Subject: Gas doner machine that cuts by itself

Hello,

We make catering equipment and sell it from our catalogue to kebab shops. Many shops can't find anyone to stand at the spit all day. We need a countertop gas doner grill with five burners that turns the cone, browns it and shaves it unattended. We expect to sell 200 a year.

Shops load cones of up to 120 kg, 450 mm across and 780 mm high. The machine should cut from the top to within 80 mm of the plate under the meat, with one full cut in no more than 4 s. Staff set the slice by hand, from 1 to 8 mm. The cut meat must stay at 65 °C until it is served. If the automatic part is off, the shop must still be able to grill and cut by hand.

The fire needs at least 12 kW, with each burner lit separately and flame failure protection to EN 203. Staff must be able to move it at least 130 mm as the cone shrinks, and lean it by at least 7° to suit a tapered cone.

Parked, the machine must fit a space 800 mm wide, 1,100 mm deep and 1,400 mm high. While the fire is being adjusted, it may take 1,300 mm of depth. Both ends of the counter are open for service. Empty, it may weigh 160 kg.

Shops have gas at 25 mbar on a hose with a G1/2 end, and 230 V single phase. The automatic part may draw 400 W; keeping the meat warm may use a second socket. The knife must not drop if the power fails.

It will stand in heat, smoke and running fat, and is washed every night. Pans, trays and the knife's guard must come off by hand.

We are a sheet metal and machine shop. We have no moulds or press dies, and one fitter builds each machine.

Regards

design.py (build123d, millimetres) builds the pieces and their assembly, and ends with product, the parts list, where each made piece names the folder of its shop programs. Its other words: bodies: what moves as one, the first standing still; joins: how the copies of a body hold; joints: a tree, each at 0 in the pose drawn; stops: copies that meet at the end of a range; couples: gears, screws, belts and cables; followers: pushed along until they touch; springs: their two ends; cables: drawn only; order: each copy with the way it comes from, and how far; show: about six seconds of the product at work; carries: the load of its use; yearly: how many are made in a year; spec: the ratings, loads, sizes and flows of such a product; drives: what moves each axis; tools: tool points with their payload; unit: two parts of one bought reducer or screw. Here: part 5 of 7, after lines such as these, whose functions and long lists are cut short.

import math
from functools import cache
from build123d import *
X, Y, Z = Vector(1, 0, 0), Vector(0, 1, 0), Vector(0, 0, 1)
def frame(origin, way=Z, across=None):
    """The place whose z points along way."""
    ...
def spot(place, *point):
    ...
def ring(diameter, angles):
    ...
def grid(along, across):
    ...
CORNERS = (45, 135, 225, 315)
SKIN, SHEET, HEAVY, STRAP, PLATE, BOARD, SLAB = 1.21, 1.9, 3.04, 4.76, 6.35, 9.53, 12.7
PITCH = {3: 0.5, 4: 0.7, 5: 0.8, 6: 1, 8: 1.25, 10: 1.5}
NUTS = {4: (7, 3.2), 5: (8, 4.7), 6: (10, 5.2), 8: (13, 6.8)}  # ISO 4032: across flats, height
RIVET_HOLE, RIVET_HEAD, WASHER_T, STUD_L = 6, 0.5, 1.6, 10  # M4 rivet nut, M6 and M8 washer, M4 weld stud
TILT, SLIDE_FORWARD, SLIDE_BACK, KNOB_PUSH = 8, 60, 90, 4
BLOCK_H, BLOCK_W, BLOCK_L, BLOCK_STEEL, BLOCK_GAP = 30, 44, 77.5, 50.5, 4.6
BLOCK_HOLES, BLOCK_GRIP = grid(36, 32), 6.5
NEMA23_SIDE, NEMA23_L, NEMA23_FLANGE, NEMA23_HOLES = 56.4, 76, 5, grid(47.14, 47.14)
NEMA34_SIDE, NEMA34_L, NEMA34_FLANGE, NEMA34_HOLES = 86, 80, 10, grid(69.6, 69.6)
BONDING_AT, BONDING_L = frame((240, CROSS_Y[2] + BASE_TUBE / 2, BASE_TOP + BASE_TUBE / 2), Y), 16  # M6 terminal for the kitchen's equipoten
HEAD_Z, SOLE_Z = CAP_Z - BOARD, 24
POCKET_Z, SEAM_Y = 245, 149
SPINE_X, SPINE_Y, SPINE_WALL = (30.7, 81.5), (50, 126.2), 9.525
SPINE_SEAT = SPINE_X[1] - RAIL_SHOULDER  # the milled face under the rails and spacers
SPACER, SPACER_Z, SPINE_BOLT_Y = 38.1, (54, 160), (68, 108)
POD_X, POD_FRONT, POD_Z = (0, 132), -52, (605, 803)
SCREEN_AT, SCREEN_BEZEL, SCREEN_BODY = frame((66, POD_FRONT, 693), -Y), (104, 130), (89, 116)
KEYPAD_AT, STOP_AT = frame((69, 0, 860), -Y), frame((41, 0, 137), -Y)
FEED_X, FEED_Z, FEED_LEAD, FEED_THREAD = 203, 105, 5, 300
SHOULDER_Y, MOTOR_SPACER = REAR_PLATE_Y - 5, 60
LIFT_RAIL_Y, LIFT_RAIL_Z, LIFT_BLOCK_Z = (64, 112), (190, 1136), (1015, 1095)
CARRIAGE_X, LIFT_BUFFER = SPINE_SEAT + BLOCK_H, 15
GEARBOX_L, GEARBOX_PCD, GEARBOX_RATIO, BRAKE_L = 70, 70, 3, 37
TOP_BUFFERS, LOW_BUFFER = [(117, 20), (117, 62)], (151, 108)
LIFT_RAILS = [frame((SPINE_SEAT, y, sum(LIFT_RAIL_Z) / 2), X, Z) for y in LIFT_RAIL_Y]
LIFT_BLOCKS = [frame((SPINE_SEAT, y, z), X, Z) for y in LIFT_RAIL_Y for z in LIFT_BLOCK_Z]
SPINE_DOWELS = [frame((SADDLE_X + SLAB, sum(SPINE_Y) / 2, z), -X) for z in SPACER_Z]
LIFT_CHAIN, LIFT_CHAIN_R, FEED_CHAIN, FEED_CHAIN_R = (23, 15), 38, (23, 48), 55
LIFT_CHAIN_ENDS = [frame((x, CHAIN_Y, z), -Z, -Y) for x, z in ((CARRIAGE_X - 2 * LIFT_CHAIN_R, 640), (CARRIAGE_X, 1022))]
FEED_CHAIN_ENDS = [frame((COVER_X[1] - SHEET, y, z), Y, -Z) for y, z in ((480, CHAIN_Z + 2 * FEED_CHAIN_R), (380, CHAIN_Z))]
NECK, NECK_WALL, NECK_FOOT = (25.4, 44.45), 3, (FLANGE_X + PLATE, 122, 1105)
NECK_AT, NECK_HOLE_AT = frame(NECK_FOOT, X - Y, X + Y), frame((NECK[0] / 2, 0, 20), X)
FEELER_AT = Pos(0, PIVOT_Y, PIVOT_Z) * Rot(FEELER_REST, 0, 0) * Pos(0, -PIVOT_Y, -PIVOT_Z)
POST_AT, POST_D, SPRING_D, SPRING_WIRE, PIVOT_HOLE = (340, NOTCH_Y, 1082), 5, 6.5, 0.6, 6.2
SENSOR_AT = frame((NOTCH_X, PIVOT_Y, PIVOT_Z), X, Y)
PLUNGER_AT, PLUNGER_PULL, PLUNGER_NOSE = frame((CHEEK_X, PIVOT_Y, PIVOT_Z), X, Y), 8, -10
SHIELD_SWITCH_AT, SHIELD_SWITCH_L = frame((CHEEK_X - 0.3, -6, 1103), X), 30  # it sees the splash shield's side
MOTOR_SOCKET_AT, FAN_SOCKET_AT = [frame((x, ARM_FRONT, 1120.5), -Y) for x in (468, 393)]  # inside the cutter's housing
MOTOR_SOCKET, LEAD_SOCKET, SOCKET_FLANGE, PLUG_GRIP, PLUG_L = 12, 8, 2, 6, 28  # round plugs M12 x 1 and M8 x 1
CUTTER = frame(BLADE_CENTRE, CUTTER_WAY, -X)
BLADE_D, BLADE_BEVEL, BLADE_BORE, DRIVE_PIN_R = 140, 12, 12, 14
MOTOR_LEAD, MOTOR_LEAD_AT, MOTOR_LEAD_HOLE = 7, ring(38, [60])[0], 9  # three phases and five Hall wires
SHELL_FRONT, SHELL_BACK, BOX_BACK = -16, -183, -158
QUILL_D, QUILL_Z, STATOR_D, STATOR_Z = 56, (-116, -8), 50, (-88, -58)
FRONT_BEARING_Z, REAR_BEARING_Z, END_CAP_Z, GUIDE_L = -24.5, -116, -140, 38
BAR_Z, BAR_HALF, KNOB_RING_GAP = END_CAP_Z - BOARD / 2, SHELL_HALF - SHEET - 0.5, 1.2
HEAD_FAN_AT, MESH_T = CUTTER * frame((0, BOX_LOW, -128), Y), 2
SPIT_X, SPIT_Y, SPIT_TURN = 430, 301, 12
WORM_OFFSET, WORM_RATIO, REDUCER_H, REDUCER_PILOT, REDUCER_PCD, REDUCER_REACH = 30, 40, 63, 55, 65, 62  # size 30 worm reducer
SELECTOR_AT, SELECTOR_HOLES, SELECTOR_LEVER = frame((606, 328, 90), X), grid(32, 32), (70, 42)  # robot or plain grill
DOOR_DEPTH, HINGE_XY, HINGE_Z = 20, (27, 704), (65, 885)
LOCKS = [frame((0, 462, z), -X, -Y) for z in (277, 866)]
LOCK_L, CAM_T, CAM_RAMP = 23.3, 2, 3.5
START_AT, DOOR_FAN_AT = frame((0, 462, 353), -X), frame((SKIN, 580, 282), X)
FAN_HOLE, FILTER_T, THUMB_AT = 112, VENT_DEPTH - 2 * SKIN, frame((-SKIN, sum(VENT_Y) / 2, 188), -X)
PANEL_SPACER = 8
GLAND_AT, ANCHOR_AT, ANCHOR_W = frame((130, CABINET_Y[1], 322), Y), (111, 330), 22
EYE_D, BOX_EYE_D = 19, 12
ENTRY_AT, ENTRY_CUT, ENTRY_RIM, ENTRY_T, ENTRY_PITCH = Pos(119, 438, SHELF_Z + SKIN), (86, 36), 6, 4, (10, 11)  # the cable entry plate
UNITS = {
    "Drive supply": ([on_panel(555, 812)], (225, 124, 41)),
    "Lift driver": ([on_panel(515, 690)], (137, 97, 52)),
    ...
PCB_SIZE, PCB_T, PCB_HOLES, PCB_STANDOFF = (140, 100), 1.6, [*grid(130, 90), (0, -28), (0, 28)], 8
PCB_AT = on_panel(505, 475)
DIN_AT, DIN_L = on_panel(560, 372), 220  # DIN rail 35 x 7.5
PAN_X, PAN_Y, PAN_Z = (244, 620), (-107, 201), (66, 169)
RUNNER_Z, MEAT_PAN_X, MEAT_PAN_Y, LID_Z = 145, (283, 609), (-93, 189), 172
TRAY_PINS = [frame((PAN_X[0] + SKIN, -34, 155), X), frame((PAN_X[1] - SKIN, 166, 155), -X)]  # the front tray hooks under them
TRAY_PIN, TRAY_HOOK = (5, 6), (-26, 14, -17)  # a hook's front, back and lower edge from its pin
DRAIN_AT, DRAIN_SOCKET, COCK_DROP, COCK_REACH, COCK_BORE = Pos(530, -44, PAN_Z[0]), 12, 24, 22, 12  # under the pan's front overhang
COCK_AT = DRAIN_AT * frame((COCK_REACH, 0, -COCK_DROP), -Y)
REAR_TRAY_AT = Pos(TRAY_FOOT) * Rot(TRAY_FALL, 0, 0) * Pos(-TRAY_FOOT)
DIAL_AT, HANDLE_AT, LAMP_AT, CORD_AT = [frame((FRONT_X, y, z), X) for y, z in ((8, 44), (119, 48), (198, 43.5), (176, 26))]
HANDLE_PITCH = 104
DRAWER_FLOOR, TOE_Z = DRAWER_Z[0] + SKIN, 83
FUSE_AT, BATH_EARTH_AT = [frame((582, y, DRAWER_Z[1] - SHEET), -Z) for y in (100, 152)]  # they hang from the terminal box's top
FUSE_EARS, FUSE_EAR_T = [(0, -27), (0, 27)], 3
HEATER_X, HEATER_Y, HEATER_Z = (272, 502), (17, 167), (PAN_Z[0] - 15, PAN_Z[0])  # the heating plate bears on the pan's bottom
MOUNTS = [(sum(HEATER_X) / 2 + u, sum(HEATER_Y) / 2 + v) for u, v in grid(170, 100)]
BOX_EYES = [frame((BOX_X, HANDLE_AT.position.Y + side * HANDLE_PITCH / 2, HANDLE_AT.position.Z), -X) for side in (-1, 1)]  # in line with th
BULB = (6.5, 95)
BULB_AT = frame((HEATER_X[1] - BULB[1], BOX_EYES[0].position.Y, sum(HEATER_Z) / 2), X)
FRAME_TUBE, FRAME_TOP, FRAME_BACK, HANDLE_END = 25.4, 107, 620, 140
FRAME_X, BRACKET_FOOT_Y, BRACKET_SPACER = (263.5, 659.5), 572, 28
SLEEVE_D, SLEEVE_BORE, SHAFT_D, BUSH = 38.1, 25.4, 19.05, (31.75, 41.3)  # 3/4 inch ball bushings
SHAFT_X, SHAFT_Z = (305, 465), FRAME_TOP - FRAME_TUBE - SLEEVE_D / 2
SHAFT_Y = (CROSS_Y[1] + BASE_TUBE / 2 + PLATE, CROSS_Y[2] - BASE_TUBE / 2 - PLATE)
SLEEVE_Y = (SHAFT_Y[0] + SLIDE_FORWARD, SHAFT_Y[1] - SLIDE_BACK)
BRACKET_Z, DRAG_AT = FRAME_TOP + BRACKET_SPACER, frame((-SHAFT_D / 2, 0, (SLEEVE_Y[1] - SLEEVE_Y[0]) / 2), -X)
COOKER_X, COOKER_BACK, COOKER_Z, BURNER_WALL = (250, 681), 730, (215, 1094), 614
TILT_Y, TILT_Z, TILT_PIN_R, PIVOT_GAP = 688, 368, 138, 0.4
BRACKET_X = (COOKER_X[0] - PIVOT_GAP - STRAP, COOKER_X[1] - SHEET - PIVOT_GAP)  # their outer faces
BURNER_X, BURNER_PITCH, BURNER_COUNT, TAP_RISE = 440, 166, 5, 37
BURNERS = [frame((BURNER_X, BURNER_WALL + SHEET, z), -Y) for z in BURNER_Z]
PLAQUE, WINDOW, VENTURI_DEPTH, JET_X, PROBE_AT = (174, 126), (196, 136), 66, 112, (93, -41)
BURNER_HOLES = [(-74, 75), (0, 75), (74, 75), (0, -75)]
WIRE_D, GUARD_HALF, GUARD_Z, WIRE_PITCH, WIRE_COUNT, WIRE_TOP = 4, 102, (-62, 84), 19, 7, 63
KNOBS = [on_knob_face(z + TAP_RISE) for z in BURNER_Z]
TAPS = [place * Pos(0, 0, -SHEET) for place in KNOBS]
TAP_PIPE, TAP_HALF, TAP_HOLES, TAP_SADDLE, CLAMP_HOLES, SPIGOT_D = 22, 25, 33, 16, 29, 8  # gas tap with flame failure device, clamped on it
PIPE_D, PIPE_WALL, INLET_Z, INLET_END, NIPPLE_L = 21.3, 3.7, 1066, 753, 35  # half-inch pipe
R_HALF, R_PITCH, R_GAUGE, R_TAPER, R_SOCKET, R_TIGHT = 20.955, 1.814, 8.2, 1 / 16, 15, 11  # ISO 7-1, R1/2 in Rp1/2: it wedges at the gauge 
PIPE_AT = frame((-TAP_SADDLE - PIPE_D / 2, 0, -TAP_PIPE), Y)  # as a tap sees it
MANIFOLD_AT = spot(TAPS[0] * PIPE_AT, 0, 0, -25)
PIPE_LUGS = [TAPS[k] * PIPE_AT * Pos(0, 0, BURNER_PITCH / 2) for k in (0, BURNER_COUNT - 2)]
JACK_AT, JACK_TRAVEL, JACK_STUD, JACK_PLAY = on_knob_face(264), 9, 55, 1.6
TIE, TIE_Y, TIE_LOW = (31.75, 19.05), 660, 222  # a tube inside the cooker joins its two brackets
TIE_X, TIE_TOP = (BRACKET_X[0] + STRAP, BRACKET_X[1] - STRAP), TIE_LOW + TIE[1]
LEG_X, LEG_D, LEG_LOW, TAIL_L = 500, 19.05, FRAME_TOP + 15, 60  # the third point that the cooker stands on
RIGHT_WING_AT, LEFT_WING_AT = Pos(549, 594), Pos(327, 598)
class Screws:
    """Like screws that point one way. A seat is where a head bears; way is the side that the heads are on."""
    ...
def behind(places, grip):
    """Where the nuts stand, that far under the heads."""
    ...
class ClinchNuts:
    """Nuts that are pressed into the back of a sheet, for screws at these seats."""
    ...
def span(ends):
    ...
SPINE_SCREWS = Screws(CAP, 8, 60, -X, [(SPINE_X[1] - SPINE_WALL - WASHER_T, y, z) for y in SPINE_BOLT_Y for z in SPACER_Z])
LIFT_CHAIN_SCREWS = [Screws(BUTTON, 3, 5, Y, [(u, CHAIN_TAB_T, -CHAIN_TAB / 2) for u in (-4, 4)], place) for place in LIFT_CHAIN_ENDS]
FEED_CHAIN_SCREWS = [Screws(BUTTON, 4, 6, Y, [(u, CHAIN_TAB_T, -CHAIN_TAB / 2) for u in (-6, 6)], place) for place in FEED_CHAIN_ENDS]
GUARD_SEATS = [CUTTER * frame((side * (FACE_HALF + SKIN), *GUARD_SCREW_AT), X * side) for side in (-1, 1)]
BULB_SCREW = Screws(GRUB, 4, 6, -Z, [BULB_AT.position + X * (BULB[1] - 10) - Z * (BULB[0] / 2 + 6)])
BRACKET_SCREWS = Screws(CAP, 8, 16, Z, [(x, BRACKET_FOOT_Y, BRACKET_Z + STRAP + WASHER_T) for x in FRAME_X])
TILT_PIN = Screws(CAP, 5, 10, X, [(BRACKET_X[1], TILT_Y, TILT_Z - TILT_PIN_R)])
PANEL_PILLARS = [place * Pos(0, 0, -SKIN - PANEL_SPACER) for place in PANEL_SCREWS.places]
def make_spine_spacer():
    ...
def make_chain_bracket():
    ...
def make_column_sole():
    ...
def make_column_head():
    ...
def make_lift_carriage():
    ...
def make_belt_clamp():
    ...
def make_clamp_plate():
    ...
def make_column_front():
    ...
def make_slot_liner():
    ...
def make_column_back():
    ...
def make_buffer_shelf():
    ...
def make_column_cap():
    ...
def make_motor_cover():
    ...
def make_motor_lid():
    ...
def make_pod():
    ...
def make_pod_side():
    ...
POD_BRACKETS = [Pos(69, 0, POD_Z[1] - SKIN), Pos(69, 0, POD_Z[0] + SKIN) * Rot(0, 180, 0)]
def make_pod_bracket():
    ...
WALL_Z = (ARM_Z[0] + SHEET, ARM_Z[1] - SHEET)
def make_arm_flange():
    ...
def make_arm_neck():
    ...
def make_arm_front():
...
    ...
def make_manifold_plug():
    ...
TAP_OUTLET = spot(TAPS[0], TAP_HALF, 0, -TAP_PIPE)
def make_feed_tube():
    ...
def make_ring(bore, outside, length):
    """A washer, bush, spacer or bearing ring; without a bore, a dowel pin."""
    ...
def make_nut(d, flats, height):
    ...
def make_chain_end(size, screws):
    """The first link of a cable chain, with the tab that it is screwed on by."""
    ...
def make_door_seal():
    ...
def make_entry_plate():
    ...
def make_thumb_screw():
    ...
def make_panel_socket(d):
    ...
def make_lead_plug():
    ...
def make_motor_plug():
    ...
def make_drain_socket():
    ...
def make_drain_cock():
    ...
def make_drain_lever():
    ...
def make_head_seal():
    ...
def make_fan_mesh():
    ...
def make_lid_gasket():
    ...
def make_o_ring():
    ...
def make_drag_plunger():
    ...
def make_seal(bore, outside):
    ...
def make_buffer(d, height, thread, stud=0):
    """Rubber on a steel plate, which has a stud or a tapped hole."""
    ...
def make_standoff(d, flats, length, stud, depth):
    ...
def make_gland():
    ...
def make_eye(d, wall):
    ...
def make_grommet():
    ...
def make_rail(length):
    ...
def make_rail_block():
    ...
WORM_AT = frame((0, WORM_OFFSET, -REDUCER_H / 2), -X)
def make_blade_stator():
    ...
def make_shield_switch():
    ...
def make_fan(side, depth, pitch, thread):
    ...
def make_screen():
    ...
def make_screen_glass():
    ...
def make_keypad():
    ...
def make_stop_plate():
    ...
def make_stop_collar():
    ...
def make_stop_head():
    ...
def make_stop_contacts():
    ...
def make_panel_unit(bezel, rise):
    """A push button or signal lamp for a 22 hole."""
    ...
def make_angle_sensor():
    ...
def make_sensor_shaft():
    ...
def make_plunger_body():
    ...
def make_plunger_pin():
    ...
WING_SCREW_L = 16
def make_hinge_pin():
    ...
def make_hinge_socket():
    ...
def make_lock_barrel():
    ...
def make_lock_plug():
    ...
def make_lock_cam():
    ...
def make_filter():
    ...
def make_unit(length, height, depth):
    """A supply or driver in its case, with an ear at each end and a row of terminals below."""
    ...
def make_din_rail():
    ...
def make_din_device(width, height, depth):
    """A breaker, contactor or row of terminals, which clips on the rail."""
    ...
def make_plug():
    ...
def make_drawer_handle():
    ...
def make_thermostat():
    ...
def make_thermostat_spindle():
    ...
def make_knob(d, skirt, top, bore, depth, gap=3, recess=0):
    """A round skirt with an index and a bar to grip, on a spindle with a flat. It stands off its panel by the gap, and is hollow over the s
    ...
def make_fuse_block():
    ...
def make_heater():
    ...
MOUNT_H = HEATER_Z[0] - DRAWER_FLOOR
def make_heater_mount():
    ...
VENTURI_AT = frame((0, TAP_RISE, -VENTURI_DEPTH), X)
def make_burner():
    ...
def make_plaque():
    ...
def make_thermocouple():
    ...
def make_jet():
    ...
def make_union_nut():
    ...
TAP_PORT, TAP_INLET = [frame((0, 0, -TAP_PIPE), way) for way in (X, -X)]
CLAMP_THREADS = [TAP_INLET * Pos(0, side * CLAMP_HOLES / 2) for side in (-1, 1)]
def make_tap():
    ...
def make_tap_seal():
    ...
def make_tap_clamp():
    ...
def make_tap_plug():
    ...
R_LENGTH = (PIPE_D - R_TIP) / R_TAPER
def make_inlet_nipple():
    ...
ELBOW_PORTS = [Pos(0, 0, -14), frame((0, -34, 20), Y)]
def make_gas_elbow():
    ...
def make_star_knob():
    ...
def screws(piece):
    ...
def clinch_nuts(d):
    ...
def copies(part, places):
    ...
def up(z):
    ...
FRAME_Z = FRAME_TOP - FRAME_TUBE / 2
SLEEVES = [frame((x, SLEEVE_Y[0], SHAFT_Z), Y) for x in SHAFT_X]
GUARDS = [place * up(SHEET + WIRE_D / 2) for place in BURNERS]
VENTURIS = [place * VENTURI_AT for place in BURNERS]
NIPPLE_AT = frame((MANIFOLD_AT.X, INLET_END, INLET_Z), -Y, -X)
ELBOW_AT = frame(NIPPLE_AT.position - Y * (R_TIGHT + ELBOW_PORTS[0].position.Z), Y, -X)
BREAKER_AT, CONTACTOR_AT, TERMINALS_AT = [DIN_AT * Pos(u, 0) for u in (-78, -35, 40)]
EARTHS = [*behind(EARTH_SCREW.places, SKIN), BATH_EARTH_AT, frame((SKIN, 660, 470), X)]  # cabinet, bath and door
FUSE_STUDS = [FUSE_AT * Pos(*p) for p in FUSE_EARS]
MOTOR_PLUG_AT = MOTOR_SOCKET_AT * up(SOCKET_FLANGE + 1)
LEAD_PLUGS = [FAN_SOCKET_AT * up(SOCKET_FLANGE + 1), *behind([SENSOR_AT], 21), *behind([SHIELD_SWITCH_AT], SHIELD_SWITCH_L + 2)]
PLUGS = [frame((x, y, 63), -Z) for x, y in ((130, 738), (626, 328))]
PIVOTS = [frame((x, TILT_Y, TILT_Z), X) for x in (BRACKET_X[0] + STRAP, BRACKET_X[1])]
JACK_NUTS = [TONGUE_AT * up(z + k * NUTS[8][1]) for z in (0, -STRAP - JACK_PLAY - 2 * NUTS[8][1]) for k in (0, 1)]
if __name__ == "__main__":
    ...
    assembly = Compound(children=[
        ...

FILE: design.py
        *copies(make_spine_spacer(), [frame((SPINE_SEAT + SPACER / 2, sum(SPINE_Y) / 2, z), Y) for z in SPACER_Z]),  # Spine spacer
        *copies(make_ring(0, 8, 60), [place * up(0.5) for place in SPINE_DOWELS]),  # Spine dowel
        make_column_sole(),  # Column sole
        make_column_head(),  # Column head
        *copies(make_rail(span(LIFT_RAIL_Z)), LIFT_RAILS),  # Lift rail
        *copies(make_rail_block(), LIFT_BLOCKS),  # Lift block
        *copies(make_buffer(15, LIFT_BUFFER, 4, 8), [frame((x, y, HEAD_Z), -Z) for x, y in TOP_BUFFERS]),  # Top buffer
        Pos(*LOW_BUFFER, POCKET_Z) * make_buffer(20, LIFT_BUFFER, 4, 6),  # Low buffer
        make_lift_carriage(),  # Lift carriage
        make_belt_clamp(),  # Belt clamp
        make_clamp_plate(),  # Clamp plate
        make_column_front(),  # Column front
        make_slot_liner(),  # Slot liner
        make_column_back(),  # Column back
        make_buffer_shelf(),  # Buffer shelf
        make_column_cap(),  # Column cap
        make_motor_cover(),  # Motor cover
        make_motor_lid(),  # Motor lid
        make_chain_bracket(),  # Chain bracket
        *copies(make_chain_end(LIFT_CHAIN, LIFT_CHAIN_SCREWS[0]), LIFT_CHAIN_ENDS),  # Lift chain end
        *copies(make_chain_end(FEED_CHAIN, FEED_CHAIN_SCREWS[0]), FEED_CHAIN_ENDS),  # Feed chain end
        make_pod(),  # Screen pod
        *copies(make_pod_side(), [Pos(POD_X[0], 0), Pos(POD_X[1] - SKIN, 0)]),  # Pod side
        *copies(make_pod_bracket(), POD_BRACKETS),  # Pod bracket
        SCREEN_AT * make_screen(),  # Screen
        SCREEN_AT * make_screen_glass(),  # Screen glass
        KEYPAD_AT * make_keypad(),  # Keypad
        STOP_AT * make_stop_plate(),  # Stop plate
        STOP_AT * make_stop_collar(),  # Stop collar
        STOP_AT * make_stop_head(),  # Stop button
        STOP_AT * make_stop_contacts(),  # Stop contacts

        make_arm_flange(),  # Arm flange
        NECK_AT * make_arm_neck(),  # Arm neck
        NECK_AT * NECK_HOLE_AT * make_eye(EYE_D, NECK_WALL),  # Neck grommet
        MOTOR_SOCKET_AT * make_panel_socket(MOTOR_SOCKET),  # Motor socket
        MOTOR_SOCKET_AT * up(-SHEET - 3) * make_ring(MOTOR_SOCKET, MOTOR_SOCKET + 4, 3),  # Motor socket nut
        MOTOR_PLUG_AT * make_motor_plug(),  # Motor plug
        FAN_SOCKET_AT * make_panel_socket(LEAD_SOCKET),  # Fan socket
        FAN_SOCKET_AT * up(-SHEET - 3) * make_ring(LEAD_SOCKET, LEAD_SOCKET + 4, 3),  # Fan socket nut
        *copies(make_lead_plug(), LEAD_PLUGS),  # Lead plug
        SHIELD_SWITCH_AT * make_shield_switch(),  # Shield switch
        make_arm_front(),  # Arm front
        make_arm_rear(),  # Arm rear
        up(WALL_Z[1]) * make_arm_skin(),  # Arm skin
        make_arm_floor(),  # Arm floor
        *copies(make_arm_cover(), ARM_COVERS),  # Arm cover
        make_arm_end(),  # Arm end
        make_splash_shield(),  # Splash shield
        FEELER_AT * make_feeler(),  # Feeler
        frame(POST_AT, Y) * make_feeler_post(),  # Feeler post
        frame(POST_AT, Y) * make_feeler_spring(),  # Feeler spring
        SENSOR_AT * make_angle_sensor(),  # Angle sensor
        FEELER_AT * SENSOR_AT * make_sensor_shaft(),  # Sensor shaft
        PLUNGER_AT * make_plunger_body(),  # Plunger body
        PLUNGER_AT * make_plunger_pin(),  # Plunger
        PLUNGER_AT * up(-STRAP - 2.5) * make_nut(12, 15, 2.5),  # Plunger nut
        CUTTER * make_cutter_shell(),  # Cutter shell
        CUTTER * make_cutter_face(),  # Cutter face
        CUTTER * make_cutter_back(),  # Cutter back
        CUTTER * make_retainer(),  # Knob retainer
        CUTTER * make_slice_knob(),  # Slice knob
        CUTTER * up(SHELL_BACK - SHEET - KNOB_RING_GAP / 2) * make_o_ring(),  # Knob ring
        CUTTER * make_quill_guide(),  # Quill guide
        CUTTER * make_head_seal(),  # Head seal
        CUTTER * make_quill(),  # Quill
        CUTTER * make_end_cap(),  # End cap
        CUTTER * Pos(*MOTOR_LEAD_AT, END_CAP_Z) * make_ring(MOTOR_LEAD, MOTOR_LEAD_HOLE, 8),  # Lead bush
        CUTTER * make_cross_bar(),  # Cross bar
        CUTTER * up(STATOR_Z[0]) * make_blade_stator(),  # Blade stator
        CUTTER * up(STATOR_Z[0] + 4) * make_ring(14.03, 29, span(STATOR_Z) - 4),  # Blade rotor
        CUTTER * up(FRONT_BEARING_Z) * make_ring(15, 20.4, 9),  # Bearing 6002 inner
        CUTTER * up(FRONT_BEARING_Z) * make_ring(21, 32, 9),  # Bearing 6002 outer
        CUTTER * up(QUILL_Z[1] - 7) * make_seal(20, 32.1),  # Spindle seal
        CUTTER * make_spindle(),  # Spindle
        CUTTER * Pos(0, DRIVE_PIN_R, -6.2) * make_ring(0, 4, 6),  # Drive pin
        CUTTER * make_blade(),  # Blade
        CUTTER * make_blade_screw(),  # Blade screw
        CUTTER * make_guard(),  # Blade guard
        *copies(make_guard_screw(), GUARD_SEATS),  # Guard screw
        HEAD_FAN_AT * make_fan(40, 10, 32, 3),  # Head fan
        HEAD_FAN_AT * up(-SHEET - MESH_T) * make_fan_mesh(),  # Fan filter

        make_cabinet(),  # Cabinet
        make_cabinet_top(),  # Cabinet top
        make_bulkhead(),  # Bulkhead
        ENTRY_AT * make_entry_plate(),  # Entry plate
        make_outlet_cowl(),  # Outlet cowl
        make_door(),  # Door
        make_door_frame(),  # Door frame
        make_door_seal(),  # Door seal
        make_vent_cover(),  # Vent cover
        make_filter_frame(),  # Filter frame
        make_filter(),  # Filter
        THUMB_AT * make_thumb_screw(),  # Thumb screw
        DOOR_FAN_AT * make_fan(120, 25, 105, 4),  # Door fan
        *copies(make_hinge_pin(), [Pos(*HINGE_XY, z) for z in HINGE_Z]),  # Hinge pin
        *copies(make_hinge_socket(), [Pos(*HINGE_XY, z) for z in HINGE_Z]),  # Hinge socket
        *copies(make_lock_barrel(), LOCKS),  # Lock barrel
        *copies(make_lock_plug(), LOCKS),  # Lock plug
        *copies(make_lock_cam(), LOCKS),  # Lock cam
        *copies(make_nut(19, 22, 3), [place * up(-SKIN - 3) for place in LOCKS]),  # Lock nut
        START_AT * make_panel_unit(29, 8),  # Start button
        LAMP_AT * make_panel_unit(28, 36),  # Heater lamp
        *copies(make_ring(22, 28, 6), [START_AT * up(-SKIN - 6), LAMP_AT * up(-SHEET - 6)]),  # Panel nut
        make_backplate(),  # Backplate
        *copies(make_standoff(4, 7, PANEL_SPACER, 6, 6), PANEL_PILLARS),  # Panel spacer
        *copies(make_unit(*UNITS["Drive supply"][1]), UNITS["Drive supply"][0]),  # Drive supply
        *copies(make_unit(*UNITS["Logic supply"][1]), UNITS["Logic supply"][0]),  # Logic supply
        *copies(make_unit(*UNITS["Lift driver"][1]), UNITS["Lift driver"][0]),  # Lift driver
        *copies(make_unit(*UNITS["Blade driver"][1]), UNITS["Blade driver"][0]),  # Blade driver
        *copies(make_unit(*UNITS["Feed driver"][1]), UNITS["Feed driver"][0]),  # Feed driver
        *copies(make_unit(*UNITS["Stepper driver"][1]), UNITS["Stepper driver"][0]),  # Stepper driver
        DIN_AT * make_din_rail(),  # DIN rail
        BREAKER_AT * make_din_device(36, 82, 72),  # Breaker
        CONTACTOR_AT * make_din_device(45, 58, 62),  # Contactor
        TERMINALS_AT * make_din_device(50, 48, 42),  # Terminals
        *copies(make_standoff(3, 5.5, PCB_STANDOFF, 6, 6), [PCB_AT * Pos(*p) for p in PCB_HOLES]),  # Standoff
        PCB_AT * up(PCB_STANDOFF) * make_main_board(),  # Main board
        make_cable_anchor(),  # Cable anchor
        GLAND_AT * make_gland(),  # Cable gland
        GLAND_AT * up(-SKIN - 5) * make_nut(16, 22, 5),  # Gland nut
        *copies(make_ring(0, 4, STUD_L), EARTHS[1:] + FUSE_STUDS),  # Weld stud
        *copies(make_ring(4.3, 9, 0.8), EARTHS),  # Earth terminal
        *copies(make_nut(4, *NUTS[4]), [place * up(0.8) for place in EARTHS]),  # Earth nut
        *copies(make_plug(), PLUGS),  # Mains plug

        make_drawer(),  # Heater drawer
        make_drawer_front(),  # Drawer front
        HANDLE_AT * make_drawer_handle(),  # Drawer handle
        DIAL_AT * make_thermostat(),  # Thermostat
        DIAL_AT * make_thermostat_spindle(),  # Thermostat spindle
        DIAL_AT * make_knob(44, 18, 26, 6, 16),  # Thermostat knob
        BULB_AT * make_ring(0, *BULB),  # Thermostat bulb
        make_terminal_box(),  # Terminal box
        make_lid_gasket(),  # Lid gasket
        make_terminal_lid(),  # Terminal lid
        *copies(make_eye(BOX_EYE_D, SHEET), BOX_EYES),  # Box grommet
        FUSE_AT * make_fuse_block(),  # Bath fuse
        *copies(make_nut(4, *NUTS[4]), [place * up(FUSE_EAR_T) for place in FUSE_STUDS]),  # Fuse nut
        CORD_AT * make_grommet(),  # Cord grip
        *copies(make_heater_mount(), [Pos(x, y, DRAWER_FLOOR) for x, y in MOUNTS]),  # Heater mount
        make_heater(),  # Heater
        make_pan(),  # Pan
        *copies(make_pan_end(), [Pos(PAN_X[0], 0), Pos(PAN_X[1] - SKIN, 0)]),  # Pan end
        *copies(make_runner(), [Pos(sum(PAN_X) / 2, y, z) * Rot(0, 0, a) for y, z, a in ((PAN_Y[0] + SKIN, RUNNER_Z, 0), (PAN_Y[1] - SKIN, RUNNER_Z, 180), (PAN_Y[1], TOE_Z, 0))]),  # Pan runner
        Pos(429, PAN_Y[0], 150) * make_pan_clip(),  # Pan clip
        *copies(make_ring(0, *TRAY_PIN), TRAY_PINS),  # Tray pin
        DRAIN_AT * make_drain_socket(),  # Drain socket
        DRAIN_AT * make_drain_cock(),  # Drain cock
        COCK_AT * make_drain_lever(),  # Drain lever
        make_meat_pan(),  # Meat pan
        make_lid(),  # Pan lid
        make_front_tray(),  # Front tray
        REAR_TRAY_AT * make_rear_tray(),  # Rear tray
        REAR_TRAY_AT * Pos(SPIT_X, SPIT_Y, PAN_Z[1] + SKIN) * make_tray_collar(),  # Tray collar

        *copies(make_slide_shaft(), [frame((x, SHAFT_Y[0], SHAFT_Z), Y) for x in SHAFT_X]),  # Slide shaft

        *copies(make_slide_sleeve(), SLEEVES),  # Slide sleeve
        *copies(make_ring(SHAFT_D + 0.08, *BUSH), [place * up(z) for place in SLEEVES for z in (0, span(SLEEVE_Y) - BUSH[1])]),  # Slide bush
        *copies(make_drag_plunger(), [place * DRAG_AT for place in SLEEVES]),  # Drag plunger
        frame((FRAME_X[0] + FRAME_TUBE / 2, FRAME_BACK - FRAME_TUBE / 2, FRAME_Z), X) * make_slide_beam(),  # Slide beam
        frame((FRAME_X[0], FRAME_BACK, FRAME_Z), -Y) * make_stub_tube(),  # Stub tube
        frame((FRAME_X[1], FRAME_BACK, FRAME_Z), -Y) * make_handle_tube(),  # Handle tube
        frame((FRAME_X[1], HANDLE_END, FRAME_Z), -Y) * make_handle_end(),  # Handle end
        frame((LEG_X, FRAME_BACK, FRAME_Z), Y) * make_slide_tail(),  # Slide tail
        *copies(make_bracket_spacer(), [Pos(x, BRACKET_FOOT_Y, FRAME_TOP) for x in FRAME_X]),  # Bracket spacer
        make_left_bracket(),  # Left bracket
        make_right_bracket(),  # Right bracket
        frame((TIE_X[0], TIE_Y, TIE_LOW + TIE[1] / 2), X) * make_bracket_tie(),  # Bracket tie
        make_jack_lug(),  # Jack lug
        Pos(LEG_X, TIE_Y, LEG_LOW) * make_balance_leg(),  # Balance leg
        *copies(make_ring(8.4, 16, WASHER_T), behind(BRACKET_SCREWS.places + SPINE_SCREWS.places, 0)),  # Washer M8
        *copies(make_pivot_screw(), PIVOTS),  # Pivot screw

        make_cooker_shell(),  # Cooker shell
        make_cooker_floor(),  # Cooker floor
        make_roof_frame(),  # Roof frame
        make_heat_baffle(),  # Heat baffle
        make_cooker_roof(),  # Cooker roof
        make_cooker_back(),  # Cooker back
        make_comb(),  # Comb
        JACK_AT * make_jack_plate(),  # Jack plate
        JACK_AT * make_star_knob(),  # Star knob
        LEFT_WING_AT * make_left_wing(),  # Left wing
        RIGHT_WING_AT * make_right_wing(),  # Right wing
        *copies(make_wing_rod(), [place * up(WING_ROD_LOW) for place in WING_PIVOTS]),  # Wing rod
        *copies(make_ring(6.4, 12, 0.5), [place * up(COOKER_Z[0] - SHEET - 0.5) for place in WING_PIVOTS]),  # Wave washer
        *copies(make_nut(6, 10, 6), [place * up(COOKER_Z[0] - SHEET - 6.5) for place in WING_PIVOTS]),  # Wing nut
        *copies(make_guard_frame(), GUARDS),  # Guard frame
        *copies(make_guard_wire(), [place * frame((0, WIRE_TOP - k * WIRE_PITCH, WIRE_D), X) for place in GUARDS for k in range(WIRE_COUNT)]),  # Guard wire
        *copies(make_burner(), BURNERS),  # Burner
        *copies(make_plaque(), BURNERS),  # Burner plaque
        *copies(make_thermocouple(), [place * Pos(*PROBE_AT) for place in BURNERS]),  # Thermocouple
        *copies(make_nut(6, 8, 3), [place * Pos(*PROBE_AT, -6) * Rot(0, 0, 30) for place in BURNERS]),  # Probe nut
        *copies(make_jet(), VENTURIS),  # Gas jet
        *copies(make_tap(), TAPS),  # Gas tap
        *copies(make_tap_plug(), TAPS),  # Tap plug
        *copies(make_tap_seal(), TAPS),  # Tap seal
        *copies(make_tap_clamp(), [tap * PIPE_AT for tap in TAPS]),  # Tap clamp
        *copies(make_knob(64, 13, 30, 8, 20.1, KNOB_PUSH + 1, 3), KNOBS),  # Gas knob
        *copies(make_feed_tube(), [Pos(TAP_OUTLET + Z * k * BURNER_PITCH) for k in range(BURNER_COUNT)]),  # Feed tube
        *copies(make_union_nut(), [place * TAP_PORT * up(TAP_HALF) for place in TAPS] + [place * up(JET_X + 20) for place in VENTURIS]),  # Union nut
        Pos(MANIFOLD_AT) * make_manifold(),  # Manifold
        Pos(MANIFOLD_AT) * make_manifold_plug(),  # Manifold plug
        *copies(make_manifold_lug(), PIPE_LUGS),  # Manifold lug
        NIPPLE_AT * Pos(0, 0, NIPPLE_L) * make_inlet_pipe(),  # Inlet pipe
        NIPPLE_AT * make_inlet_nipple(),  # Inlet nipple
        ELBOW_AT * make_gas_elbow(),  # Gas elbow

        *clinch_nuts(3),  # Clinch nut M3
        *clinch_nuts(4),  # Clinch nut M4
        *copies(make_nut(5, *NUTS[5]), behind(TILT_PIN.places, STRAP)),  # Nut M5
        *copies(make_nut(8, *NUTS[8]), behind(PIVOTS, STRAP) + JACK_NUTS),  # Nut M8
        *screws("Button screw M3x5"),  # Button screw M3x5
        *screws("Button screw M3x6"),  # Button screw M3x6
        *screws("Button screw M3x8"),  # Button screw M3x8
        *screws("Button screw M3x10"),  # Button screw M3x10
        *screws("Button screw M4x6"),  # Button screw M4x6
        *screws("Button screw M4x8"),  # Button screw M4x8
        *screws("Button screw M4x10"),  # Button screw M4x10
        *screws("Button screw M4x12"),  # Button screw M4x12
        *screws("Button screw M4x16"),  # Button screw M4x16
        *screws("Button screw M5x10"),  # Button screw M5x10
        *screws("Button screw M6x12"),  # Button screw M6x12
        *screws("Button screw M6x25"),  # Button screw M6x25
        *screws("Cap screw M3x4"),  # Cap screw M3x4
        *screws("Cap screw M3x8"),  # Cap screw M3x8
        *screws("Cap screw M4x8"),  # Cap screw M4x8
        *screws("Cap screw M4x20"),  # Cap screw M4x20
        *screws("Cap screw M4x35"),  # Cap screw M4x35
        *screws("Cap screw M5x10"),  # Cap screw M5x10
        *screws("Cap screw M5x12"),  # Cap screw M5x12
        *screws("Cap screw M5x16"),  # Cap screw M5x16
        *screws("Cap screw M5x20"),  # Cap screw M5x20
        *screws("Cap screw M6x16"),  # Cap screw M6x16
        *screws("Cap screw M6x20"),  # Cap screw M6x20
        *screws("Cap screw M6x25"),  # Cap screw M6x25
        *screws("Cap screw M6x45"),  # Cap screw M6x45
        *screws("Cap screw M8x16"),  # Cap screw M8x16
        *screws("Cap screw M8x60"),  # Cap screw M8x60
        *screws("Countersunk screw M4x20"),  # Countersunk screw M4x20
        *screws("Countersunk screw M6x20"),  # Countersunk screw M6x20
        *screws("Hex bolt M4x10"),  # Hex bolt M4x10
        *screws("Hex bolt M6x16"),  # Hex bolt M6x16
        *screws("Hex bolt M8x20"),  # Hex bolt M8x20
        *screws("Set screw M4x6"),  # Set screw M4x6
        *screws("Set screw M5x6"),  # Set screw M5x6
        *screws("Set screw M5x8"),  # Set screw M5x8
    ])


# ---------------------------------------------------------------- Product
STAINLESS, ALUMINIUM, BRUSHED = "stainless steel 304", "aluminium 6061-T6", "brushed stainless steel"


def made(material, finish, *names):
    return {name: {"folder": name.lower().replace(" ", "_"), "material": material, "finish": finish} for name in names}


def bought(title, material, finish, grams=None, *threads):
    return {"bought": title, "material": material, "finish": finish, **({"grams": grams} if grams else {}), **({"threads": list(threads)} if threads else {})}


def thread(d, ends, place=Location(), male=False, pitch=None):
    return {"male": male, "d": d, "pitch": pitch or PITCH[d], "from": spot(place, 0, 0, ends[0]), "to": spot(place, 0, 0, ends[1])}


def threads(d, ends, points, place=Location()):
    return [thread(d, ends, place * Pos(*p)) for p in points]


def first(*pieces):
    return [f"{piece}-1" for piece in pieces]


def every(piece, count, start=1):
    return [f"{piece}-{start + k}" for k in range(count)]


def heads(*sets):
    return [name for s in sets for name in s.names]


STEEL, BLACK = ("bearing steel 100Cr6", "ground steel"), ("PA6", "black plastic")
NEMA23, NEMA34 = "NEMA 23 stepper motor, 76 long, 2.8 A, 1.9 N m, D shaft 8", "NEMA 34 closed-loop stepper motor 86 x 80, keyed shaft 14, 4.5 N m, with spring-applied brake 2 N m 24 V and encoder"
FEED_MOTOR = "NEMA 23 closed-loop stepper motor, 76 long, 2.8 A, 1.9 N m, shaft 8, with encoder"
REDUCER, GEARBOX = "worm gear reducer size 30, 40:1, hollow shaft 14, NEMA 23 input, 20 N m", "planetary gearbox 80, 3:1, keyed shaft 16, NEMA 34 input, 40 N m"
BALL_SCREW, SUPPORT = "rolled ball screw SFU1605 with flanged nut, 300 of thread, ends for FK12 and 6000", "fixed end support FK12 with two angular bearings and lock nut"
RAIL_BLOCK, IDLER = "profile rail carriage 20, standard, 17.8 kN", "toothed idler HTD 5M, 24 teeth, 15 mm belt, on two ball bearings, bore 8"
BLADE_MOTOR, TAPER = "frameless brushless motor 50 x 30, bore 14, 48 V 110 W, 0.42 N m, Hall sensors", "30205 tapered roller bearing, bore 25, outside 52"
STOP, SCREEN = "emergency stop button 22 mm, 40 mm head, twist release", "touch panel 3.5 inch, 24 V 5 W, RS-485, IP65 front"
SENSOR, PLUNGER = "sealed magnetic angle sensor, 12 bit, 5 V, shaft 6 in two ball bearings, M8 socket", "stainless index plunger M12x1, straight pin 6, travel 8, ball knob 25"
COCK = "stainless angle drain cock R1/2, bore 12, hose nozzle 16, PTFE seats, food grade, 150 C"
SELECTOR = "cam switch 43 x 43, two poles, two positions with detents, 24 V 3 A, D spindle 6"
LOCK, TAP = "quarter-turn lock 19 x 23", "safety gas tap with thermocouple magnet, saddle clamp and seal for a 21.3 pipe, outlet M10x1, D spindle 8, 5 kW"
THERMOSTAT, BURNER = "capillary thermostat 30-90 C, 16 A, with thermal cut-out", "ceramic radiant gas burner 174 x 126, 2.66 kW"

PIECES = {
    **made(STAINLESS, BRUSHED, "Base plate", "Cross tube", "Side tube", "Foot plate", "Shaft lug", "Spit deck", "Tray rest", "Selector plate", "Drawer tunnel", "Mast", "Mast cap", "Spit holder",
           "Socket boss", "Spit socket", "Bearing housing", "Spit shaft", "Hub", "Spit foot", "Drip ring", "Spit point", "Small plate", "Middle plate", "Meat plate", "Housing front", "Hood",
           "Oil shield", "Chain bracket", "Column front", "Slot liner", "Column back", "Buffer shelf", "Column cap", "Motor cover", "Motor lid", "Screen pod", "Pod side", "Pod bracket",
           "Arm flange", "Arm neck", "Arm front", "Arm rear", "Arm skin", "Arm end", "Splash shield", "Feeler", "Feeler post", "Feeler spring", "Cutter shell", "Cutter face",
           "Cutter back", "Knob retainer", "Slice knob", "Cross bar", "Spindle", "Blade screw", "Blade guard", "Guard screw", "Cabinet", "Cabinet top", "Outlet cowl", "Door", "Vent cover",
           "Cable anchor", "Heater drawer", "Terminal box", "Terminal lid", "Drawer front", "Pan", "Pan end", "Pan runner", "Pan catch", "Pan clip", "Meat pan", "Pan lid", "Front tray", "Rear tray", "Tray collar",
           "Slide sleeve", "Slide beam", "Stub tube", "Handle tube", "Slide tail", "Handle end", "Bracket spacer", "Left bracket", "Right bracket", "Bracket tie", "Jack lug", "Balance leg", "Pivot screw", "Cooker shell",
           "Cooker floor", "Roof frame", "Heat baffle", "Cooker roof", "Cooker back", "Comb", "Jack plate", "Left wing", "Right wing", "Wing rod", "Guard frame", "Guard wire", "Manifold",
           "Manifold plug", "Manifold lug", "Inlet pipe", "Front brace", "Rear brace", "Front rest", "Arm floor", "Arm cover", "Bulkhead", "Door frame", "Filter frame"),
    **made(ALUMINIUM, "aluminium", "Feed bed", "Front end plate", "Rear end plate", "Nut bracket", "Saddle", "Motor plate", "Idler fork", "Spine", "Spine spacer",
           "Column sole", "Column head", "Lift carriage", "Belt clamp", "Clamp plate", "Quill", "End cap", "Backplate"),
    **made("stainless steel 420", "ground steel", "Blade"),
    **made("stainless steel 420", BRUSHED, "Hub cap"),
    **made("duplex stainless steel 1.4462", BRUSHED, "Skewer"),
    **made("hardened shaft steel", "chrome", "Slide shaft"),
    **made("acetal (POM)", "white plastic", "Quill guide"),
    **made("copper", "copper", "Feed tube"),
    **made("FR4", "green", "Main board"),
    **{s.piece: {"bought": f"{s.standard} M{s.d}x{s.length}", "finish": "stainless steel"} for s in Screws.sets},
    **{s.piece: {"bought": f"CLINCH M{s.d}", "material": "hardened stainless steel A286", "finish": "stainless steel"} for s in ClinchNuts.sets},  # the grade for stainless sheet, to 90 HRB
    **{f"Nut M{d}": {"bought": f"ISO4032 M{d}", "finish": "stainless steel"} for d in (5, 6, 8)},
    "Rivet nut": bought("blind rivet nut M4, reduced head, sheet 0.5-3, stainless", STAINLESS, BRUSHED, 1.1, thread(4, (-5.5, -10))),
    "Lift chain end": bought("end link of a cable chain 23 x 15, R 38, with its half of 520 mm of chain", *BLACK, 50),
    "Feed chain end": bought("end link of a cable chain 48 x 23, R 55, with its half of 300 mm of chain", *BLACK, 70),
    "Shield pin": bought("stainless weld-on keyhole pin 4 x 2, head 7", STAINLESS, BRUSHED),
    "Door seal": bought("self-adhesive EPDM sponge strip 8 x 8, 2 m", "foam", "black rubber", 20),
    "Entry plate": bought("snap-in membrane cable entry plate for an 86 x 36 cut-out, 24 leads of 3 to 7 mm, flame retardant, IP65", "TPE", "grey rubber", 30),
    "Thumb screw": bought("stainless knurled thumb screw DIN 464 M4 x 6", STAINLESS, BRUSHED, None, thread(4, (0, -6), male=True)),
    "Weld stud": bought("stainless weld stud ISO 13918 PT M4 x 10", STAINLESS, BRUSHED, None, thread(4, (0, STUD_L), male=True)),
    "Bonding stud": bought("stainless weld stud ISO 13918 PT M6 x 16", STAINLESS, BRUSHED, None, thread(6, (0, BONDING_L), male=True)),
    "Tray pin": bought("stainless weld pin ISO 13918 UT 5 x 6", STAINLESS, BRUSHED),
    "Drain socket": bought("stainless weld-on half socket Rp1/2, 12 long", STAINLESS, BRUSHED, None, thread(R_HALF, (-DRAIN_SOCKET, 0), pitch=R_PITCH)),
    "Drain cock": bought(COCK, STAINLESS, BRUSHED, 130, thread(R_HALF, (R_TIGHT - DRAIN_SOCKET, -DRAIN_SOCKET), male=True, pitch=R_PITCH)),
    "Drain lever": bought(COCK, STAINLESS, BRUSHED, 30),
    "Motor socket": bought("hybrid panel socket M12x1, 3 poles 8 A and 5 signal poles, keyed, IP67, on 3.5 m of 7 mm chain cable", "brass", "nickel", 20,
                           *[thread(MOTOR_SOCKET, ends, male=True, pitch=1) for ends in ((0, -12), (SOCKET_FLANGE, SOCKET_FLANGE + PLUG_GRIP + 1))]),
    "Motor socket nut": bought("slotted ring nut M12x1", "brass", "nickel", None, thread(MOTOR_SOCKET, (0, 3), pitch=1)),
    "Motor plug": bought("angled hybrid plug M12x1, 3 poles 8 A and 5 signal poles, keyed, IP67, for a 7 mm lead", *BLACK, 20, thread(MOTOR_SOCKET, (0, PLUG_GRIP), pitch=1)),
    "Fan socket": bought("panel socket M8x1, 3 poles 3 A, keyed, IP67, on 3.5 m of 3 mm chain cable", "brass", "nickel", 8,
                         *[thread(LEAD_SOCKET, ends, male=True, pitch=1) for ends in ((0, -12), (SOCKET_FLANGE, SOCKET_FLANGE + PLUG_GRIP + 1))]),
    "Fan socket nut": bought("slotted ring nut M8x1", "brass", "nickel", None, thread(LEAD_SOCKET, (0, 3), pitch=1)),
    "Lead plug": bought("straight plug M8x1, 3 poles 3 A, keyed, IP67, for a 3 mm lead", *BLACK, 5, thread(LEAD_SOCKET, (0, PLUG_GRIP), pitch=1)),
    "Head seal": bought("food-grade silicone sponge strip 25 x 15, 98 long", "silicone", "#b5321e silicone", 12),
    "Lid gasket": bought("self-adhesive silicone sponge tape 15 x 2, 0.5 m", "silicone", "#b5321e silicone", 7),
    "Lead bush": bought("silicone sealing bush for a 7 mm lead, outside 9.5, 8 long", "silicone", "black rubber"),
    "Fan filter": bought("washable stainless mesh filter for a 40 mm fan", STAINLESS, BRUSHED, 4),
    "Knob ring": {"bought": "ORING 10x1.5", "material": "rubber FKM", "finish": "black rubber"},
    "Short foot": bought("stainless levelling foot M10 x 9, base 32, 150 kg", STAINLESS, BRUSHED, 30, thread(10, (5, 14), male=True)),
    "Long foot": bought("stainless levelling foot M10 x 30, base 32, 150 kg", STAINLESS, BRUSHED, 43, thread(10, (5, 35), male=True)),
    "Wing screw": bought("stainless wing screw M6 x 16, tall grip", STAINLESS, BRUSHED, 30, thread(6, (0, -WING_SCREW_L), male=True)),
    "Worm reducer": bought(REDUCER, "die-cast aluminium", "grey paint", 800, *threads(6, (0, -13), ring(REDUCER_PCD, CORNERS)),
                           *threads(5, (-REDUCER_REACH, 9 - REDUCER_REACH), NEMA23_HOLES, WORM_AT)),
    "Worm": bought(REDUCER, "hardened steel", "ground steel", 130),
    "Worm wheel": bought(REDUCER, "bronze", "bronze", 270),
    "Stepper motor": bought(NEMA23, "laminated steel", "black paint", 760),
    "Stepper rotor": bought(NEMA23, "steel", "ground steel", 290),
    "Feed motor": bought(FEED_MOTOR, "laminated steel", "black paint", 760),
    "Feed rotor": bought(FEED_MOTOR, "steel", "ground steel", 290),
    "Feed encoder": bought(FEED_MOTOR, *BLACK, 40),
    "Selector": bought(SELECTOR, *BLACK, 70, *threads(4, (-HEAVY, -HEAVY - 6), SELECTOR_HOLES)),
    "Selector spindle": bought(SELECTOR, "steel", "zinc steel", 5),
    "Selector lever": bought("switch lever 80 with ball knob 25, for shaft 6 mm D", "PA6-GF30", "black plastic", 18),
    "Spit bearing cup": bought(TAPER, *STEEL, 50),
    "Spit bearing cone": bought(TAPER, *STEEL, 100),
    "Spit seal": bought("rotary shaft seal 30 x 52 x 7, type A, FKM", "rubber FKM", "brown rubber", 14),
    "Spindle seal": bought("rotary shaft seal 20 x 32 x 7, type A, FKM", "rubber FKM", "brown rubber", 5),
    "Spit key": bought("parallel key DIN6885 A 5 x 5 x 25, steel C45", "steel C45", "bright steel"),
    "Spit circlip": {**bought("shaft circlip DIN 471 14 x 1, groove 13.4 x 1.1", "spring steel", "blackened steel"), "flexible": True},
    "Hub pin": {"bought": "ISO2338 6x50", "material": "stainless steel 303", "finish": "stainless steel"},
    "Idler axle": {"bought": "ISO2338 8x32"},
    "Spine dowel": {"bought": "ISO2338 8x60"},
    "Drive pin": {"bought": "ISO2338 4x6", "material": "stainless steel 303", "finish": "stainless steel"},
    "Drive ball": {"bought": "BALL 10", "material": "stainless steel 420", "finish": "stainless steel"},
    "Centre ball": {"bought": "BALL 8", "material": "stainless steel 420", "finish": "stainless steel"},
    "Feed rail": bought("profile rail 20, 385 long", *STEEL, 850),
    "Lift rail": bought("profile rail 20, 946 long", *STEEL, 2090),
    "Feed block": bought(RAIL_BLOCK, *STEEL, 300, *threads(5, (BLOCK_H, BLOCK_H - 6), BLOCK_HOLES)),
    "Lift block": bought(RAIL_BLOCK, *STEEL, 300, *threads(5, (BLOCK_H, BLOCK_H - 6), BLOCK_HOLES)),
    "Ball screw": bought(BALL_SCREW, *STEEL, 481, thread(16, (0, FEED_THREAD), male=True, pitch=FEED_LEAD), thread(12, (-36, -22), male=True, pitch=1)),
    "Ball nut": bought(BALL_SCREW, *STEEL, 220, thread(16, (-40, 10), pitch=FEED_LEAD)),
    "Screw support": bought(SUPPORT, "steel", "blackened steel", 170),
    "Support bearings": bought(SUPPORT, *STEEL, 80, thread(12, (-36, -28), pitch=1)),
    "Bearing 6000 inner": {"bought": "BEARING 6000"},
    "Bearing 6000 outer": {"bought": "BEARING 6000"},
    "Bearing 6002 inner": {"bought": "BEARING 6002"},
    "Bearing 6002 outer": {"bought": "BEARING 6002"},
    "Circlip": {**bought("shaft circlip DIN 471 10 x 1, groove 9.6 x 1.1", "spring steel", "blackened steel"), "flexible": True},
    "Coupling": bought("jaw coupling 25 x 30 with clamp hubs, bores 8 and 10, 5 N m", "aluminium", "aluminium", 35),
    "Motor spacer": bought("steel hex standoff M5 x 60, male and female", "steel", "zinc steel", None, thread(5, (0, -8), male=True), thread(5, (MOTOR_SPACER, MOTOR_SPACER - 10))),
    "Panel spacer": bought("steel hex standoff M4 x 8, male and female", "steel", "zinc steel", None, thread(4, (0, -6), male=True), thread(4, (PANEL_SPACER, 2))),
    "Feed buffer": bought("rubber buffer 20 x 25, stud M6 x 10", "rubber", "black rubber", 18, thread(6, (0, -10), male=True)),
    "Top buffer": bought("rubber buffer 15 x 15, stud M4 x 8", "rubber", "black rubber", 6, thread(4, (0, -8), male=True)),
    "Low buffer": bought("polyurethane buffer 20 x 15, stud M4 x 6", "rubber", "#c9c45a plastic", 6, thread(4, (0, -6), male=True)),
    "Limit switch": bought("inductive proximity switch M8x1, 24 V, NPN, 2 mm, drop 1 V at most", "brass", "nickel", 15, thread(8, (1, -27), male=True, pitch=1)),
    "Plate switch": bought("inductive proximity switch M8x1, 24 V, NPN normally closed, 2 mm, drop 1 V at most", "brass", "nickel", 15, thread(8, (1, -27), male=True, pitch=1)),
    "Shield switch": bought("flush inductive proximity switch M8x1, 24 V, NPN normally closed, 4 mm on all metals, drop 1 V at most, M8 socket, IP68", STAINLESS, BRUSHED, 10,
                            thread(8, (0, -SHIELD_SWITCH_L), male=True, pitch=1), thread(LEAD_SOCKET, (-SHIELD_SWITCH_L - 2, -SHIELD_SWITCH_L - 2 - PLUG_GRIP), male=True, pitch=1)),
    "Lift gearbox": bought(GEARBOX, "steel", "blackened steel", 1600, *threads(6, (0, -15), ring(GEARBOX_PCD, CORNERS)), *threads(6, (-GEARBOX_L, 13 - GEARBOX_L), NEMA34_HOLES)),
    "Gearbox output": bought(GEARBOX, "steel", "ground steel", 330),
    "Gearbox input": bought(GEARBOX, "steel", "ground steel", 140),
    "Lift motor": bought(NEMA34, "laminated steel", "black paint", 1600),
    "Lift rotor": bought(NEMA34, "steel", "ground steel", 700),
    "Lift brake": bought(NEMA34, "steel", "zinc steel", 800),
    "Lift encoder": bought(NEMA34, "aluminium", "black paint", 90),
    "Drive pulley": bought("HTD 5M pulley with hub, 24 teeth, for a 15 belt, keyed bore 16", "aluminium", "aluminium", 55, thread(5, (8, 14), frame((0, 0, 14), Y))),
    "Idler": bought(IDLER, "aluminium", "aluminium", 40),
    "Idler bearings": bought(IDLER, *STEEL, 30),
    "Belt": {**bought("timing belt round-tooth 5 mm, 15 wide, open, 2100 long", "rubber", "black rubber", 125), "flexible": True},
    "Screen": bought(SCREEN, "PC-ABS", "#55565a plastic", 270, *threads(3, (0, 5), grid(97, 100))),
    "Screen glass": bought(SCREEN, "glass", "#9a9da0 glass", 15),
    "Keypad": bought("self-adhesive membrane keypad, 6 keys with lamps, 3 x 4 matrix, 5 V", "PET", "#b4b8bd plastic", 8),
    "Stop plate": bought("legend plate 41 x 51 for a 22 mm button", "ABS", "#d8d42c plastic"),
    "Stop collar": bought(STOP, *BLACK, 15, thread(22, (0, -12), male=True, pitch=1)),
    "Stop button": bought(STOP, "PA6", "#e01010 plastic", 20),
    "Stop contacts": bought("contact block 2 NC, 24 V 3 A, with mounting nut M22", *BLACK, 35, thread(22, (-SKIN, -13), pitch=1)),
    "Angle sensor": bought(SENSOR, STAINLESS, BRUSHED, 40, thread(LEAD_SOCKET, (-20, -21 - PLUG_GRIP), male=True, pitch=1)),
    "Sensor shaft": bought(SENSOR, STAINLESS, BRUSHED, 7),
    "Plunger body": bought(PLUNGER, STAINLESS, BRUSHED, 80, thread(12, (0, PLUNGER_NOSE), male=True, pitch=1)),
    "Plunger nut": bought("hex lock nut M12x1, 15 across flats, 2.5 high", STAINLESS, BRUSHED, 2, thread(12, (0, 2.5), pitch=1)),
    "Plunger": bought(PLUNGER, "stainless pin, PA6 knob", "black plastic", 25),
    "Blade stator": bought(BLADE_MOTOR, "laminated steel and copper", "copper", 230),
    "Blade rotor": bought(BLADE_MOTOR, "steel and magnets", "nickel", 95),
    "Head fan": bought("axial fan 40 x 40 x 10, 24 V 1 W, with threaded inserts", *BLACK, 16, *threads(3, (0, 10), grid(32, 32))),
    "Door fan": bought("axial fan 120 x 120 x 25, 24 V 3 W, with threaded inserts", *BLACK, 160, *threads(4, (0, 25), grid(105, 105))),
    "Filter": bought("filter mat 155 x 128 x 15", "foam", "dark grey foam", 9),
    "Hinge pin": bought("stainless weld-on flag hinge 12 x 60, pin half", STAINLESS, BRUSHED),
    "Hinge socket": bought("stainless weld-on flag hinge 12 x 60, socket half", STAINLESS, BRUSHED),
    "Lock barrel": bought(LOCK, "zinc", "chrome", 24, thread(19, (0, -23), male=True, pitch=1)),
    "Lock plug": bought(LOCK, "zinc", "chrome", 20, thread(4, (-LOCK_L - CAM_T, 6 - LOCK_L))),
    "Lock cam": bought("lock cam 45 with lead-in ramps, square 6", "steel", "zinc steel"),
    "Lock nut": bought("lock nut M19x1", "steel", "zinc steel", 3, thread(19, (0, 3), pitch=1)),
    "Start button": bought("push button 22 mm, momentary, 1 NO, 24 V 3 A", "PA6", "#1d8a3a plastic", 25, thread(22, (0, -14), male=True, pitch=1)),
    "Heater lamp": bought("signal lamp 22 mm, LED, 230 V AC 0.5 W, orange", "PC", "#e8641e plastic", 20, thread(22, (0, -14), male=True, pitch=1)),
    "Panel nut": bought("panel nut M22x1", *BLACK, 2, thread(22, (0, 6), pitch=1)),
    "Drive supply": bought("switching supply 230 V to 48 V 600 W, 12.5 A, with mounting ears", "aluminium", "aluminium", 950),
    "Logic supply": bought("switching supply 230 V to 24 V 50 W, 2.2 A, with mounting ears", "aluminium", "aluminium", 230),
    "Lift driver": bought("closed-loop stepper driver 24-80 V, 7.2 A, encoder input, torque limit, ready output", "aluminium", "black paint", 570),
    "Blade driver": bought("brushless driver 18-50 V, 8 A, Hall inputs, ready output", "aluminium", "black paint", 180),
    "Feed driver": bought("closed-loop stepper driver 20-50 V, 4.2 A, encoder input, torque limit, ready output", "aluminium", "black paint", 230),
    "Stepper driver": bought("stepper driver 20-50 V, 4.2 A, step inputs and a built-in pulse generator with run input and speed trimmer", "aluminium", "black paint", 230),
    "DIN rail": bought("top-hat rail EN 60715 35 x 7.5, 220 long", "steel", "zinc steel"),
    "Breaker": bought("two-pole circuit breaker 230 V C6, clip for DIN rail", "PA6 V0", "light grey plastic", 220),
    "Contactor": bought("contactor 3 NO + 1 NO, 9 A at 230 V, coil 24 V, clip for DIN rail", "PA6 V0", "dark grey plastic", 180),
    "Terminals": bought("row of 8 terminals 2.5 mm2 with earth terminal, clip for DIN rail", "PA6 V0", "grey plastic", 80),
    "Standoff": bought("brass board pillar M3 x 8 with stud", "brass", "brass", None, thread(3, (0, -6), male=True), thread(3, (PCB_STANDOFF, 2))),
    "Cable gland": {"bought": "GLAND M16", "finish": "black plastic"},
    "Gland nut": bought("gland lock nut M16x1.5", *BLACK, 2, thread(16, (0, 5), pitch=1.5)),
    "Earth terminal": bought("ring terminal M4 for 1.5 mm2", "copper", "tin"),
    "Earth nut": {"bought": "ISO4032 M4"},
    "Fuse nut": {"bought": "ISO4032 M4"},
    "Mains plug": bought("earthed plug CEE 7/7 moulded on 1.5 m of 3 x 1 mm2 cord, 10 A", "PVC", "white plastic", 45),
    "Drawer handle": bought("bridge handle 104, two M6 inserts", *BLACK, 70, *threads(6, (0, 12), [(side * HANDLE_PITCH / 2, 0) for side in (-1, 1)])),
    "Thermostat": bought(THERMOSTAT, "steel and ceramic", "zinc steel", 70, *threads(4, (-SHEET, -SHEET - 6), [(-14, 0), (14, 0)])),
    "Thermostat spindle": bought(THERMOSTAT, "steel", "zinc steel", 5),
    "Thermostat bulb": bought("copper bulb 6.5 x 95 on a capillary tube, sold with its switch", "copper", "copper", 24),
    "Bath fuse": bought("ceramic terminal block, 3 poles, with fuse 5 x 20 T4A 250 V and two mounting ears", "ceramic", "white ceramic", 40),
    "Thermostat knob": bought("control knob 44 for shaft 6 mm D", *BLACK, 18),
    "Cord grip": bought("strain relief bush for a 12 mm hole, cord 7", "rubber", "black rubber", 2),
    "Heater": bought("cast-in heating plate 230 x 150 x 15, 230 V 650 W, sealed earthed lead, sensor pocket", "cast aluminium", "aluminium", 1450,
                     *threads(4, (HEATER_Z[0], HEATER_Z[0] + 8), MOUNTS), thread(4, (HEATER_Z[0] - BULB_SCREW.places[0].position.Z, BULB_SCREW.length), behind(BULB_SCREW.places, 0)[0])),
    "Heater mount": bought("silicone mount 20 x 35, stud M4 and tapped M4, 200 C", "silicone", "#b5321e silicone", 20, thread(4, (0, 6)), thread(4, (MOUNT_H, MOUNT_H + 6), male=True)),
    "Slide bush": bought("linear ball bushing LMB12UU, 3/4 x 1 1/4 x 1 5/8 inch, sealed", *STEEL, 110),
    "Drag plunger": bought("spring plunger M10 x 22, acetal pin, socket, stainless, 20 to 35 N", STAINLESS, BRUSHED, 9, thread(10, (0.5, 22.5), male=True)),
    "Socket bush": bought("wrapped plain bush 10 x 12 x 20, PTFE on bronze", "bronze", "bronze"),
    "Box grommet": bought("silicone membrane grommet for a 12 hole in 2 mm sheet, IP65", "silicone", "black rubber"),
    "Neck grommet": bought("rubber grommet for a 19 hole in 3 mm sheet", "rubber", "black rubber"),
    **{f"Washer M{d}": {"bought": f"ISO7089 M{d}", "finish": "stainless steel"} for d in (6, 8)},
    "Wave washer": {"bought": "DIN137 M6"},
    "Wing nut": bought("all-metal lock nut DIN 980 M6", STAINLESS, BRUSHED, 2.5, thread(6, (0, 6))),
    "Star knob": bought("star knob 50, M8 x 55 stud", *BLACK, 55, thread(8, (JACK_TRAVEL, JACK_TRAVEL - JACK_STUD), male=True)),
    "Burner": bought(BURNER, "aluminised steel", "steel", 750, *threads(4, (0, -5), BURNER_HOLES), thread(8, (JET_X, JET_X - 5), VENTURI_AT, pitch=1)),
    "Burner plaque": bought(BURNER, "cordierite ceramic", "#f5c04a ceramic", 250),
    "Thermocouple": bought("flame failure thermocouple M6x0.75, angled tip 25, 30 mV, push-on lead 450", "brass", "brass", None, thread(6, (0, -10), male=True, pitch=0.75)),
    "Probe nut": bought("brass nut M6x0.75, 8 across flats", "brass", "brass", None, thread(6, (0, 3), pitch=0.75)),
    "Gas jet": bought("gas jet 1.2 mm in holder, nose M8x1, union M10x1", "brass", "brass", None, thread(8, (JET_X, JET_X - 6), male=True, pitch=1), thread(10, (JET_X + 8, JET_X + 20), male=True, pitch=1)),
    "Gas tap": bought(TAP, "aluminium", "aluminium", 125, thread(10, (16, TAP_HALF), TAP_PORT, True, 1), *[thread(4, (24, 13), place) for place in CLAMP_THREADS],
                      *threads(4, (0, -5), [(side * TAP_HOLES / 2, 0) for side in (-1, 1)])),
    "Tap plug": bought(TAP, "brass", "brass", 25),
    "Tap seal": bought("gas tap saddle seal 8 x 13 x 2, FKM", "rubber FKM", "black rubber"),
    "Tap clamp": bought("gas tap clamp for a 21.3 pipe, holes 29 apart", "steel", "zinc steel"),
    "Gas knob": bought("gas tap knob 64 for spindle 8 mm D", "PBT-GF30", "black plastic", 45),
    "Union nut": bought("union nut M10x1 with olive for 1/4 inch tube", "brass", "brass", None, thread(10, (-8, 0), pitch=1)),
    "Inlet nipple": bought("stainless weld nipple EN 10241, taper thread R1/2, 35 long", STAINLESS, BRUSHED, None, thread(R_HALF, (0, R_LENGTH), male=True, pitch=R_PITCH)),
    "Gas elbow": bought("pipe elbow Rp1/2, female both ends", "brass", "brass", None, *[thread(R_HALF, (0, R_SOCKET), port, pitch=R_PITCH) for port in ELBOW_PORTS]),
}

# Threads between two made pieces
for piece, planned in {
    "Spindle": [thread(8, (0, -11))], "Blade screw": [thread(8, (-2, -8.5), male=True)],
    "Cross bar": [thread(6, (END_CAP_Z - BOARD, END_CAP_Z))], "Slice knob": [thread(6, SLICE_THREAD, male=True)],
    "Guard screw": [thread(4, (-1.1, -5), male=True)],
    "Left bracket": [thread(8, (0, STRAP), frame((BRACKET_X[0], TILT_Y, TILT_Z), X))], "Right bracket": [thread(8, (-STRAP, 0), frame((BRACKET_X[1], TILT_Y, TILT_Z), X))],
    "Pivot screw": [thread(8, (-1.5, -13), male=True)],
}.items():
    PIECES[piece]["threads"] = planned
PIECES["Feeler spring"]["flexible"] = True

TAP_NUMBERS, BOX_STUDS = range(1, BURNER_COUNT + 1), ["Weld stud-1", *every("Weld stud", 2, 3)]
BODIES = {
    "frame": first("Base plate"),
